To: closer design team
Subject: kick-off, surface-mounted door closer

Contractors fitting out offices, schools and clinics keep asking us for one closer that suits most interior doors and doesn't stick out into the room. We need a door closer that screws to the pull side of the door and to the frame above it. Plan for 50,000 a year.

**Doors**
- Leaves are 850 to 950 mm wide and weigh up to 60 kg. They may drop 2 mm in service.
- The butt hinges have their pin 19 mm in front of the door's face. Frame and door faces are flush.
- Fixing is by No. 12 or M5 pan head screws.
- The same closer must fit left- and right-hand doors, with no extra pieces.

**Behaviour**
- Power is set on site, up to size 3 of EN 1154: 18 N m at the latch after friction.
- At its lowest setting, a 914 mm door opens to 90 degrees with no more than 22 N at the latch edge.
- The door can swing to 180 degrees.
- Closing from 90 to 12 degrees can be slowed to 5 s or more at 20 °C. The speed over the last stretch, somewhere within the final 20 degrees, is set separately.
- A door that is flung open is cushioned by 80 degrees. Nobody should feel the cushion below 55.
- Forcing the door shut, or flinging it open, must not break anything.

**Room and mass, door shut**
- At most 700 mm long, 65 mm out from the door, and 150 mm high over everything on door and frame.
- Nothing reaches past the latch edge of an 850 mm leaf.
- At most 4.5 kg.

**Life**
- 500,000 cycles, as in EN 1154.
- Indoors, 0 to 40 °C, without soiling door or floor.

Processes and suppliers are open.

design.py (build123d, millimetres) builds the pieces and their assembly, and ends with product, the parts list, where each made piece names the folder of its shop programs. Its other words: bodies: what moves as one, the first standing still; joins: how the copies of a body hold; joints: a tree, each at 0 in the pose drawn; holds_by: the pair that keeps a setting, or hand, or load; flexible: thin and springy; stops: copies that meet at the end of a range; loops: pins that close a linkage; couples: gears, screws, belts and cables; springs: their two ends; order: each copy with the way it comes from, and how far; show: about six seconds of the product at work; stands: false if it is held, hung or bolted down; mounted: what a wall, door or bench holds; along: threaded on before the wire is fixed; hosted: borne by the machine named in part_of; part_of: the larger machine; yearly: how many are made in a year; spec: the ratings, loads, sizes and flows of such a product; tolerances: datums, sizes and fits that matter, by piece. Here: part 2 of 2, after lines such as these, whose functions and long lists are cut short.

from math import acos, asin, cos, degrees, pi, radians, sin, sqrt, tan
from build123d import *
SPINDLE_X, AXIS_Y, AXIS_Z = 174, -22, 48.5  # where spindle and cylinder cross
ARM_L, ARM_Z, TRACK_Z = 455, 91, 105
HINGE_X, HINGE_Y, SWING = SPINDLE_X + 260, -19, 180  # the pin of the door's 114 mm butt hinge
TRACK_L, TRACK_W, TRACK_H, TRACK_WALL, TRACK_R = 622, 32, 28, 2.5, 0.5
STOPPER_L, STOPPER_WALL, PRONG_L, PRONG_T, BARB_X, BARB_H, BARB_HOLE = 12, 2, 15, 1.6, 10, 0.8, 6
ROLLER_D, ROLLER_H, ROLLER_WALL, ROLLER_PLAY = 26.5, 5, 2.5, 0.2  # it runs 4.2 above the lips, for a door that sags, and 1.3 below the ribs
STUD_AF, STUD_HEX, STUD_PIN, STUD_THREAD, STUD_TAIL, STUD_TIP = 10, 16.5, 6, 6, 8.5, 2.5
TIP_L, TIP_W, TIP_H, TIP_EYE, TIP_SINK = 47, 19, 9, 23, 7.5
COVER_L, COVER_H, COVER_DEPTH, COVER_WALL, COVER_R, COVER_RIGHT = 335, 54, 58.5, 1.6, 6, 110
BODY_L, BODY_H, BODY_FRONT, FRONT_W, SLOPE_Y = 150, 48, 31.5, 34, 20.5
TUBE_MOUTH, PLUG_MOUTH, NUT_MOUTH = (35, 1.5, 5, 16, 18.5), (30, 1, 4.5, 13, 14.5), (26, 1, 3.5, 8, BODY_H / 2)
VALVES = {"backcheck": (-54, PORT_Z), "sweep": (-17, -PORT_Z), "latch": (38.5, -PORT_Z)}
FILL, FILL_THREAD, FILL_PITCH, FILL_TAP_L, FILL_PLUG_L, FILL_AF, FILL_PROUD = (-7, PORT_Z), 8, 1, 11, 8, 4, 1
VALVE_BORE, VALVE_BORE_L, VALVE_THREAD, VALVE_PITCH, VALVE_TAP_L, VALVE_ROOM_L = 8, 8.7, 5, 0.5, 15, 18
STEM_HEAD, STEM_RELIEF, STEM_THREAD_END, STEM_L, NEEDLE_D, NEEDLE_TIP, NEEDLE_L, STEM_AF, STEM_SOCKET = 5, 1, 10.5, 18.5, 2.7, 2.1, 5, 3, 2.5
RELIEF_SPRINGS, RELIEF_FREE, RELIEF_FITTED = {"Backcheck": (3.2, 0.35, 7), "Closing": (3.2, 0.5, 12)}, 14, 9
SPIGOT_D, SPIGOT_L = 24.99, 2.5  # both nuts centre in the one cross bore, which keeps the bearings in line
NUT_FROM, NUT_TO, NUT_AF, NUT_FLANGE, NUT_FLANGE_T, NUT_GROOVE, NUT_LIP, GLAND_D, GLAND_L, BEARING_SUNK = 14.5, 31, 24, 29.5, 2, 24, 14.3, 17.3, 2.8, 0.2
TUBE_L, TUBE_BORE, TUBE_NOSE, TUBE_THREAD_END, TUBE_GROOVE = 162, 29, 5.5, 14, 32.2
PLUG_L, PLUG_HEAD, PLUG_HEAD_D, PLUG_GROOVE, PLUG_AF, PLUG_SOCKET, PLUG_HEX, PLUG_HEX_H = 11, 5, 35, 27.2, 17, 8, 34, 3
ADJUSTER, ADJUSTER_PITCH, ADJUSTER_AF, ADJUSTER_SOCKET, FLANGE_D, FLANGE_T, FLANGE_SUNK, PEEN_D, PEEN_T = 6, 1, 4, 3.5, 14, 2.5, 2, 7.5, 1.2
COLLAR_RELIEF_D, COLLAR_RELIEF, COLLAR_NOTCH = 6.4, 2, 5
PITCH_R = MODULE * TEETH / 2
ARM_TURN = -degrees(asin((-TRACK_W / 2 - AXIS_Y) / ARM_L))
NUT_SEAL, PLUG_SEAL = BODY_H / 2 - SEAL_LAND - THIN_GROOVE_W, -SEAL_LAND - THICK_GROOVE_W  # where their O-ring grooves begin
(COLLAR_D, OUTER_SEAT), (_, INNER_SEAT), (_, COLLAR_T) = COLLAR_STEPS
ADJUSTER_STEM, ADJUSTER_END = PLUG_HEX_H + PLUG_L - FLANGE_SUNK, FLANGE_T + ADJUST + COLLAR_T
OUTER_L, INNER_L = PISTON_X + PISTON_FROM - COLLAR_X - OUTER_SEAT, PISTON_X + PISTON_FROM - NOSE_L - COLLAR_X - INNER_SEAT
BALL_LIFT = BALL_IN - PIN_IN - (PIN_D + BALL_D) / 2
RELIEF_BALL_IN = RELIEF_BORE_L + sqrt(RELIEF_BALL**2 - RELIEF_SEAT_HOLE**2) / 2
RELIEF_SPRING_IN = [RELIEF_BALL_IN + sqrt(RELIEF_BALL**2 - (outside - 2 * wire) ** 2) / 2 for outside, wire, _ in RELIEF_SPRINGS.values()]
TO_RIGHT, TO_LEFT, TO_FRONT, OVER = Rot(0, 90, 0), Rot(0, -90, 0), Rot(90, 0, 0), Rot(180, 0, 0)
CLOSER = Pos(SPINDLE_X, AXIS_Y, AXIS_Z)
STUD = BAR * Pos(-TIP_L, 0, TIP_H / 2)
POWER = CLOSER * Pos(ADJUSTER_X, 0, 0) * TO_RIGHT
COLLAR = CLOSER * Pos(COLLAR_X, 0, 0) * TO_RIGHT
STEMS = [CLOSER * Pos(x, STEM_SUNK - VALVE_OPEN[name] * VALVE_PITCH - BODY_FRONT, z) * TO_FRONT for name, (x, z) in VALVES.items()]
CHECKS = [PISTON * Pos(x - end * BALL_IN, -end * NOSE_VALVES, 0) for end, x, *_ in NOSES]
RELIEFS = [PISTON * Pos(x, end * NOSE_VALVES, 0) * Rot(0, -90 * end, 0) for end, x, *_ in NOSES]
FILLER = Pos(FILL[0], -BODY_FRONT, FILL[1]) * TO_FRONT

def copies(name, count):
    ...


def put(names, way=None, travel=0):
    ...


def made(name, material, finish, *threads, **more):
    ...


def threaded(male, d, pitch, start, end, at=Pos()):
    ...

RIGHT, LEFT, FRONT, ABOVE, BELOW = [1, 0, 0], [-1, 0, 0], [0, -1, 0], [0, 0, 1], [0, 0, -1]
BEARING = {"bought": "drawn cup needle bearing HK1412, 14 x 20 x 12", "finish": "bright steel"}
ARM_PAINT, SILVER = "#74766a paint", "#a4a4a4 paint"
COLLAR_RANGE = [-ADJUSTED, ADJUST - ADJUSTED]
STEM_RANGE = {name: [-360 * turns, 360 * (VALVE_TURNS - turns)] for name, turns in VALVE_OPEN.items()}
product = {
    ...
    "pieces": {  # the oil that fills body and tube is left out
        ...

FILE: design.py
        **made("Arm sleeve", "structural steel S355", ARM_PAINT),
        **made("Arm bar", "structural steel S355", ARM_PAINT),
        **made("Arm tip", "structural steel S355", ARM_PAINT, threaded(False, STUD_THREAD, 1, -TIP_H / 2, TIP_H / 2)),
        **made("Cover", "ABS", SILVER),
        **made("Spindle cap", "ABS", SILVER),

        **made("Body", "cast iron", "#6e6e6e paint",
               *[threaded(False, m[0], m[1], reach - m[2], reach - m[3], at) for m, reach, at in (
                   (TUBE_MOUTH, BODY_L / 2, TO_LEFT), (PLUG_MOUTH, BODY_L / 2, TO_RIGHT))],
               *[threaded(False, *NUT_MOUTH[:2], BODY_H / 2 - NUT_MOUTH[2], BODY_H / 2 - NUT_MOUTH[3], at) for at in (Pos(), OVER)],
               *[threaded(False, VALVE_THREAD, VALVE_PITCH, -VALVE_BORE_L, -VALVE_TAP_L, Pos(x, -BODY_FRONT, z) * TO_FRONT) for x, z in VALVES.values()],
               threaded(False, FILL_THREAD, FILL_PITCH, 0, -FILL_TAP_L, FILLER)),
        **made("Valve stem", "brass C360", "brass", threaded(True, VALVE_THREAD, VALVE_PITCH, -STEM_THREAD_END, -STEM_HEAD - STEM_RELIEF)),
        **made("Pinion", "case-hardening steel 16MnCr5", "bright steel"),
        **made("Piston", "case-hardening steel 16MnCr5", "bright steel"),
        **made("Bearing nut", "cold-heading steel C10C", "zinc steel", threaded(True, *NUT_MOUTH[:2], NUT_FROM + SPIGOT_L, NUT_SEAL)),
        **made("Spring tube", "structural steel S355", "zinc steel", threaded(True, *TUBE_MOUTH[:2], TUBE_NOSE, TUBE_THREAD_END),
               threaded(False, *PLUG_MOUTH[:2], TUBE_L - PLUG_MOUTH[2], TUBE_L - PLUG_MOUTH[3])),
        **made("End plug", "cold-heading steel C10C", "zinc steel", threaded(True, *PLUG_MOUTH[:2], -PLUG_L, PLUG_SEAL)),
        **made("Tube plug", "cold-heading steel C10C", "zinc steel", threaded(True, *PLUG_MOUTH[:2], -PLUG_L, PLUG_SEAL)),
        **made("Adjusting screw", "cold-heading steel C10C", "zinc steel", threaded(True, ADJUSTER, ADJUSTER_PITCH, FLANGE_T + COLLAR_RELIEF, ADJUSTER_END), set=True),
        **made("Spring collar", "sintered steel", "blackened steel", threaded(False, ADJUSTER, ADJUSTER_PITCH, COLLAR_RELIEF, COLLAR_T)),
        **made("Outer spring", "spring steel", "blackened steel"),
        **made("Inner spring", "spring steel", "blackened steel"),
        **made("Relief seat", "brass C360", "brass"),
        **made("Backcheck relief spring", "spring steel", "bright steel"),
        **made("Closing relief spring", "spring steel", "bright steel"),
        "Relief ball": {"bought": "BALL 3"},
        "Bearing cup": {**BEARING, "material": "case-hardened sheet steel", "grams": 5.78},
        "Bearing needles": {**BEARING, "material": "bearing steel 100Cr6 needles in a steel cage", "grams": 4.73},
        "Thrust washer": {"bought": "hardened thrust washer 14 x 22 x 1", "material": "spring steel", "finish": "bright steel", "grams": 1.8},
        "Valve circlip": {"bought": "bore circlip DIN 472 9 x 0.8, groove 9.4 x 0.9", "material": "spring steel", "finish": "blackened spring steel", "grams": 0.17, "flexible": True},
        "Adjuster circlip": {"bought": "shaft circlip DIN 471 8 x 0.8, groove 7.6 x 0.9", "material": "spring steel", "finish": "blackened spring steel", "grams": 0.235, "flexible": True},
        "Fill plug": {"bought": "taper screw plug DIN906 M8x1, steel, hexagon socket 4", "material": "mild steel S235", "finish": "blackened steel", "grams": 2.5,
                      "threads": [{**threaded(True, FILL_THREAD, FILL_PITCH, 0, -FILL_PLUG_L), "taper": "1:16"}]},
        "Ball pin": {"bought": "slotted spring pin ISO 8752 2 x 14, heavy duty, 2.82 kN", "material": "spring steel", "finish": "oiled spring steel", "grams": 0.2, "flexible": True},
        "Passage ball": {"bought": "BALL 5"},
        "Gallery ball": {"bought": "BALL 7"},
        "Check ball": {"bought": "BALL 4"},
        **{f"{name} O-ring": {"bought": f"ORING {size}", "material": "rubber NBR"}
           for name, size in {"Spindle": "13.6x2", "Nut": "23.5x1.5", "Plug": "26.5x2", "Tube": "31.5x2", "Stem": "5.3x1.5"}.items()},
        "E-clip": {"bought": "DIN6799 5"},
        "Arm washer": {"bought": "thick washer DIN 7349 M5, 5.3 x 15 x 2, zinc steel", "material": "steel", "finish": "zinc steel", "grams": 2.4},
        "Spindle screw": {"bought": "ISO7380 M5x12 with locking patch"},
        "Lock screw": {"bought": "ISO7380 M5x6 with locking patch"},
        "Cover screw": {"bought": "ISO7380 M3x8 with locking patch", "finish": "blackened steel"},
    },

    "bodies": {
        "frame": ["Track-1", "Track plug-1"],
        "closer": ["Body-1", "End plug-1", "Tube plug-1", "Spring tube-1", "Tube O-ring-1", "Cover-1", "Outer spring-1", "Inner spring-1", "Fill plug-1",
                   "Gallery ball-1", *copies("Passage ball", 3), *copies("Valve circlip", 3),
                   *[c for name in ("Thrust washer", "Bearing nut", "Bearing cup", "Spindle O-ring", "Nut O-ring", "Plug O-ring", "Cover screw") for c in copies(name, 2)]],
        "arm": ["Pinion-1", "Arm hub-1", "Arm sleeve-1", "Arm bar-1", "Arm tip-1", "Lock screw-1", "Roller stud-1", "E-clip-1", "Arm washer-1", "Spindle cap-1",
                *copies("Spindle screw", 2), *copies("Bearing needles", 2)],
        "roller": ["Roller-1"],
        "piston": ["Piston-1", *copies("Ball pin", 2), *copies("Relief seat", 2), "Backcheck relief spring-1", "Closing relief spring-1"],
        **{f"{name.lower()} relief": [f"Relief ball-{k}"] for k, name in enumerate(RELIEF_SPRINGS, 1)},
        "spring-side ball": ["Check ball-1"],
        "end ball": ["Check ball-2"],
        "adjuster": ["Adjusting screw-1", "Stem O-ring-4", "Adjuster circlip-1"],
        "collar": ["Spring collar-1"],
        **{f"{name} valve": [f"Valve stem-{k}", f"Stem O-ring-{k}"] for k, name in enumerate(VALVES, 1)},
    },
    "joins": [
        ["Track plug-1", "Track-1", "snap"],
        ["Arm hub-1", "Arm sleeve-1", "weld"],  # four MAG plug welds
        ["Arm tip-1", "Arm bar-1", "weld"],
        *[[c, "Body-1", "press"] for c in ["Gallery ball-1", *copies("Passage ball", 3)]],
        *[[c, "Piston-1", "press"] for c in copies("Ball pin", 2) + copies("Relief seat", 2)],
        *[[f"Bearing cup-{k}", f"Bearing nut-{k}", "press"] for k in (1, 2)],
    ],
    "joints": [
        # The hinge is the door's own, and a door stop ends the swing: at 170 degrees beside a flush wall, at 180 where the wall stands 25 back
        {"name": "door", "type": "hinge", "on": "frame", "moves": "closer", "at": [HINGE_X, HINGE_Y, AXIS_Z], "axis": ABOVE, "range": [0, SWING], "hosted": True},
        {"name": "spindle", "type": "hinge", "on": "closer", "moves": "arm", "at": CLOSER.position, "axis": BELOW, "range": [0, SWING + ARM_TURN]},
        {"name": "roller", "type": "hinge", "on": "arm", "moves": "roller", "at": STUD.position, "axis": ABOVE},
        {"name": "piston", "type": "slide", "on": "closer", "moves": "piston", "at": CLOSER.position, "axis": LEFT},
        *[{"name": name, "type": "slide", "on": "piston", "moves": name, "at": place.position, "axis": way,
           "range": [0, BALL_LIFT], "holds_by": "load"} for name, place, way in zip(("spring-side ball", "end ball"), CHECKS, (LEFT, RIGHT))],
        *[{"name": f"{name.lower()} relief", "type": "slide", "on": "piston", "moves": f"{name.lower()} relief", "at": (place * Pos(0, 0, RELIEF_BALL_IN)).position,
           "axis": way, "range": [0, 0.5], "holds_by": "load"} for name, place, way in zip(RELIEF_SPRINGS, RELIEFS, (RIGHT, LEFT))],
        {"name": "power", "type": "hinge", "on": "closer", "moves": "adjuster", "at": POWER.position, "axis": LEFT, "range": [360 * x / ADJUSTER_PITCH for x in COLLAR_RANGE],
         "holds_by": ["Adjusting screw-1", "Tube plug-1"]},  # the springs press its flange on the plug
        # The springs' friction, at four times the thread's radius, keeps the collar from turning
        {"name": "collar", "type": "slide", "on": "closer", "moves": "collar", "at": POWER.position, "axis": RIGHT, "range": COLLAR_RANGE},
        *[{"name": name, "type": "screw", "on": "closer", "moves": f"{name} valve", "at": place.position, "axis": FRONT, "pitch": VALVE_PITCH,
           "range": STEM_RANGE[name], "holds_by": [f"Stem O-ring-{k}", "Body-1"]} for k, (name, place) in enumerate(zip(VALVES, STEMS), 1)],
    ],
    "loops": [{"type": "slot", "between": ["frame", "roller"], "at": (STUD * Pos(0, 0, STUD_HEX + ROLLER_H / 2)).position, "axis": ABOVE, "along": RIGHT}],
    "couples": [
        {"follows": "piston", "drive": "spindle", "ratio": radians(PITCH_R), "between": ["Piston-1", "Pinion-1"]},
        {"follows": "collar", "drive": "power", "ratio": ADJUSTER_PITCH / 360, "between": ["Spring collar-1", "Adjusting screw-1"]},
    ],
    "stops": [
        *[{"joint": "collar", "at": at, "between": ["Spring collar-1", "Adjusting screw-1"]} for at in COLLAR_RANGE],
        *[{"joint": name, "at": at, "between": [f"Valve stem-{k}", stop]} for k, name in enumerate(VALVES, 1) for at, stop in zip(STEM_RANGE[name], ("Body-1", f"Valve circlip-{k}"))],
    ],
    "springs": [
        *[{"copy": c, "from": ["collar", (COLLAR * Pos(0, 0, seat)).position], "to": ["piston", (COLLAR * Pos(0, 0, seat + length)).position]}
          for c, seat, length in (("Outer spring-1", OUTER_SEAT, OUTER_L), ("Inner spring-1", INNER_SEAT, INNER_L))],
        *[{"copy": f"{name} relief spring-1", "from": [f"{name.lower()} relief", (place * Pos(0, 0, start)).position],
           "to": ["piston", (place * Pos(0, 0, start + RELIEF_FITTED)).position]} for name, place, start in zip(RELIEF_SPRINGS, RELIEFS, RELIEF_SPRING_IN)],
    ],
    # The tube is screwed home in a press, with the collar wound right back and the piston on the end plug
    # Oil goes in under vacuum at the fill plug, with the valves open; 4 cm3 of air are left for it to expand into
    # Threaded pieces go in straight; nuts, plugs, tube, pressed balls and stud get locking compound
    "order": [
        put("Body-1"), put("Passage ball-1", LEFT, 10), put("Gallery ball-1", RIGHT, 10), put("Passage ball-2, Passage ball-3", FRONT, 10),
        {"group": "plug", "steps": [put("End plug-1"), put("Plug O-ring-1", LEFT, 15)]}, put("@plug", RIGHT, 20),
        {"group": "piston", "steps": [put("Piston-1"), put("Check ball-1", LEFT, 15), put("Check ball-2", RIGHT, 15), put("Ball pin-1, Ball pin-2", ABOVE, 20),
                                      *[put(c, way, 20) for k, name, way in zip((1, 2), RELIEF_SPRINGS, (LEFT, RIGHT))
                                        for c in (f"{name} relief spring-1", f"Relief ball-{k}", f"Relief seat-{k}")]]},
        put("@piston", LEFT, 145), put("Pinion-1", ABOVE, 75),
        *[step for k, out, back in ((1, ABOVE, BELOW), (2, BELOW, ABOVE)) for step in (
            {"group": f"nut {k}", "steps": [put(f"Bearing nut-{k}"), put(f"Spindle O-ring-{k}", back, 20), put(f"Bearing cup-{k}, Bearing needles-{k}", back, 20),
                                            put(f"Nut O-ring-{k}", back, 15)]}, put(f"Thrust washer-{k}", out, 35), put(f"@nut {k}", out, 35))],
        {"group": "adjuster", "steps": [put("Spring collar-1"), put("Adjusting screw-1", LEFT, 25), put("Stem O-ring-4", LEFT, 15), put("Tube plug-1", LEFT, 20),
                                        put("Adjuster circlip-1", LEFT, 10), put("Plug O-ring-2", RIGHT, 60)]},
        {"group": "tube", "steps": [put("Spring tube-1"), put("Tube O-ring-1", RIGHT, 20), put("@adjuster", LEFT, 55), put("Inner spring-1", RIGHT, 145), put("Outer spring-1", RIGHT, 170)]},
        put("@tube", LEFT, 60),
        *[step for k in (1, 2, 3) for step in (
            {"group": f"valve {k}", "steps": [put(f"Valve stem-{k}"), put(f"Stem O-ring-{k}", FRONT, 10)]}, put(f"@valve {k}", FRONT, 25), put(f"Valve circlip-{k}", FRONT, 10))],
        put("Fill plug-1", FRONT, 12),
        {"group": "forearm", "steps": [put("Arm bar-1"), put("Arm tip-1", LEFT, 10), put("Roller stud-1", ABOVE, 15), put("Roller-1", ABOVE, 15), put("E-clip-1", LEFT, 15)]},
        {"group": "arm", "steps": [put("Arm hub-1"), put("Arm sleeve-1", [-cos(radians(ARM_TURN)), -sin(radians(ARM_TURN)), 0], 50),
                                   put("@forearm", [-cos(radians(ARM_TURN)), -sin(radians(ARM_TURN)), 0], 85), put("Lock screw-1", BELOW, 12)]},
        put("@arm", ABOVE, 20), put("Arm washer-1", ABOVE, 15), put("Spindle screw-1", ABOVE, 25),
        {"group": "track", "steps": [put("Track-1"), put("Track plug-1", LEFT, 20)]}, put("@track", LEFT, 620),
        put("Cover-1", FRONT, 65), put("Cover screw-1, Cover screw-2", BELOW, 15), put("Spindle cap-1", BELOW, 25), put("Spindle screw-2", BELOW, 22),
    ],
    "tolerances": {"Bearing nut": {"features": [{"at": [SPIGOT_D / 2, 0, NUT_FROM + SPIGOT_L / 2], "size": "h7"}]}},
    "spec": {
        "size": [TRACK_L + STOPPER_WALL, COVER_DEPTH, TRACK_Z + TRACK_H],
        "work": [{"drive": "door", "by": "arm", "out": "piston", "travel": 28}],
        "loads": [{"in": "Body-1", "bar": 90}, {"in": "Spring tube-1", "bar": 40}, {"joint": "spindle", "newton_metres": 41}],  # with the relief valves blowing
    },
    "show": [{"move": {"door": 100}, "seconds": 1.8}, {"move": {"door": 10}, "seconds": 3.6, "steady": True}, {"move": {"door": 0}, "seconds": 0.6}],
}
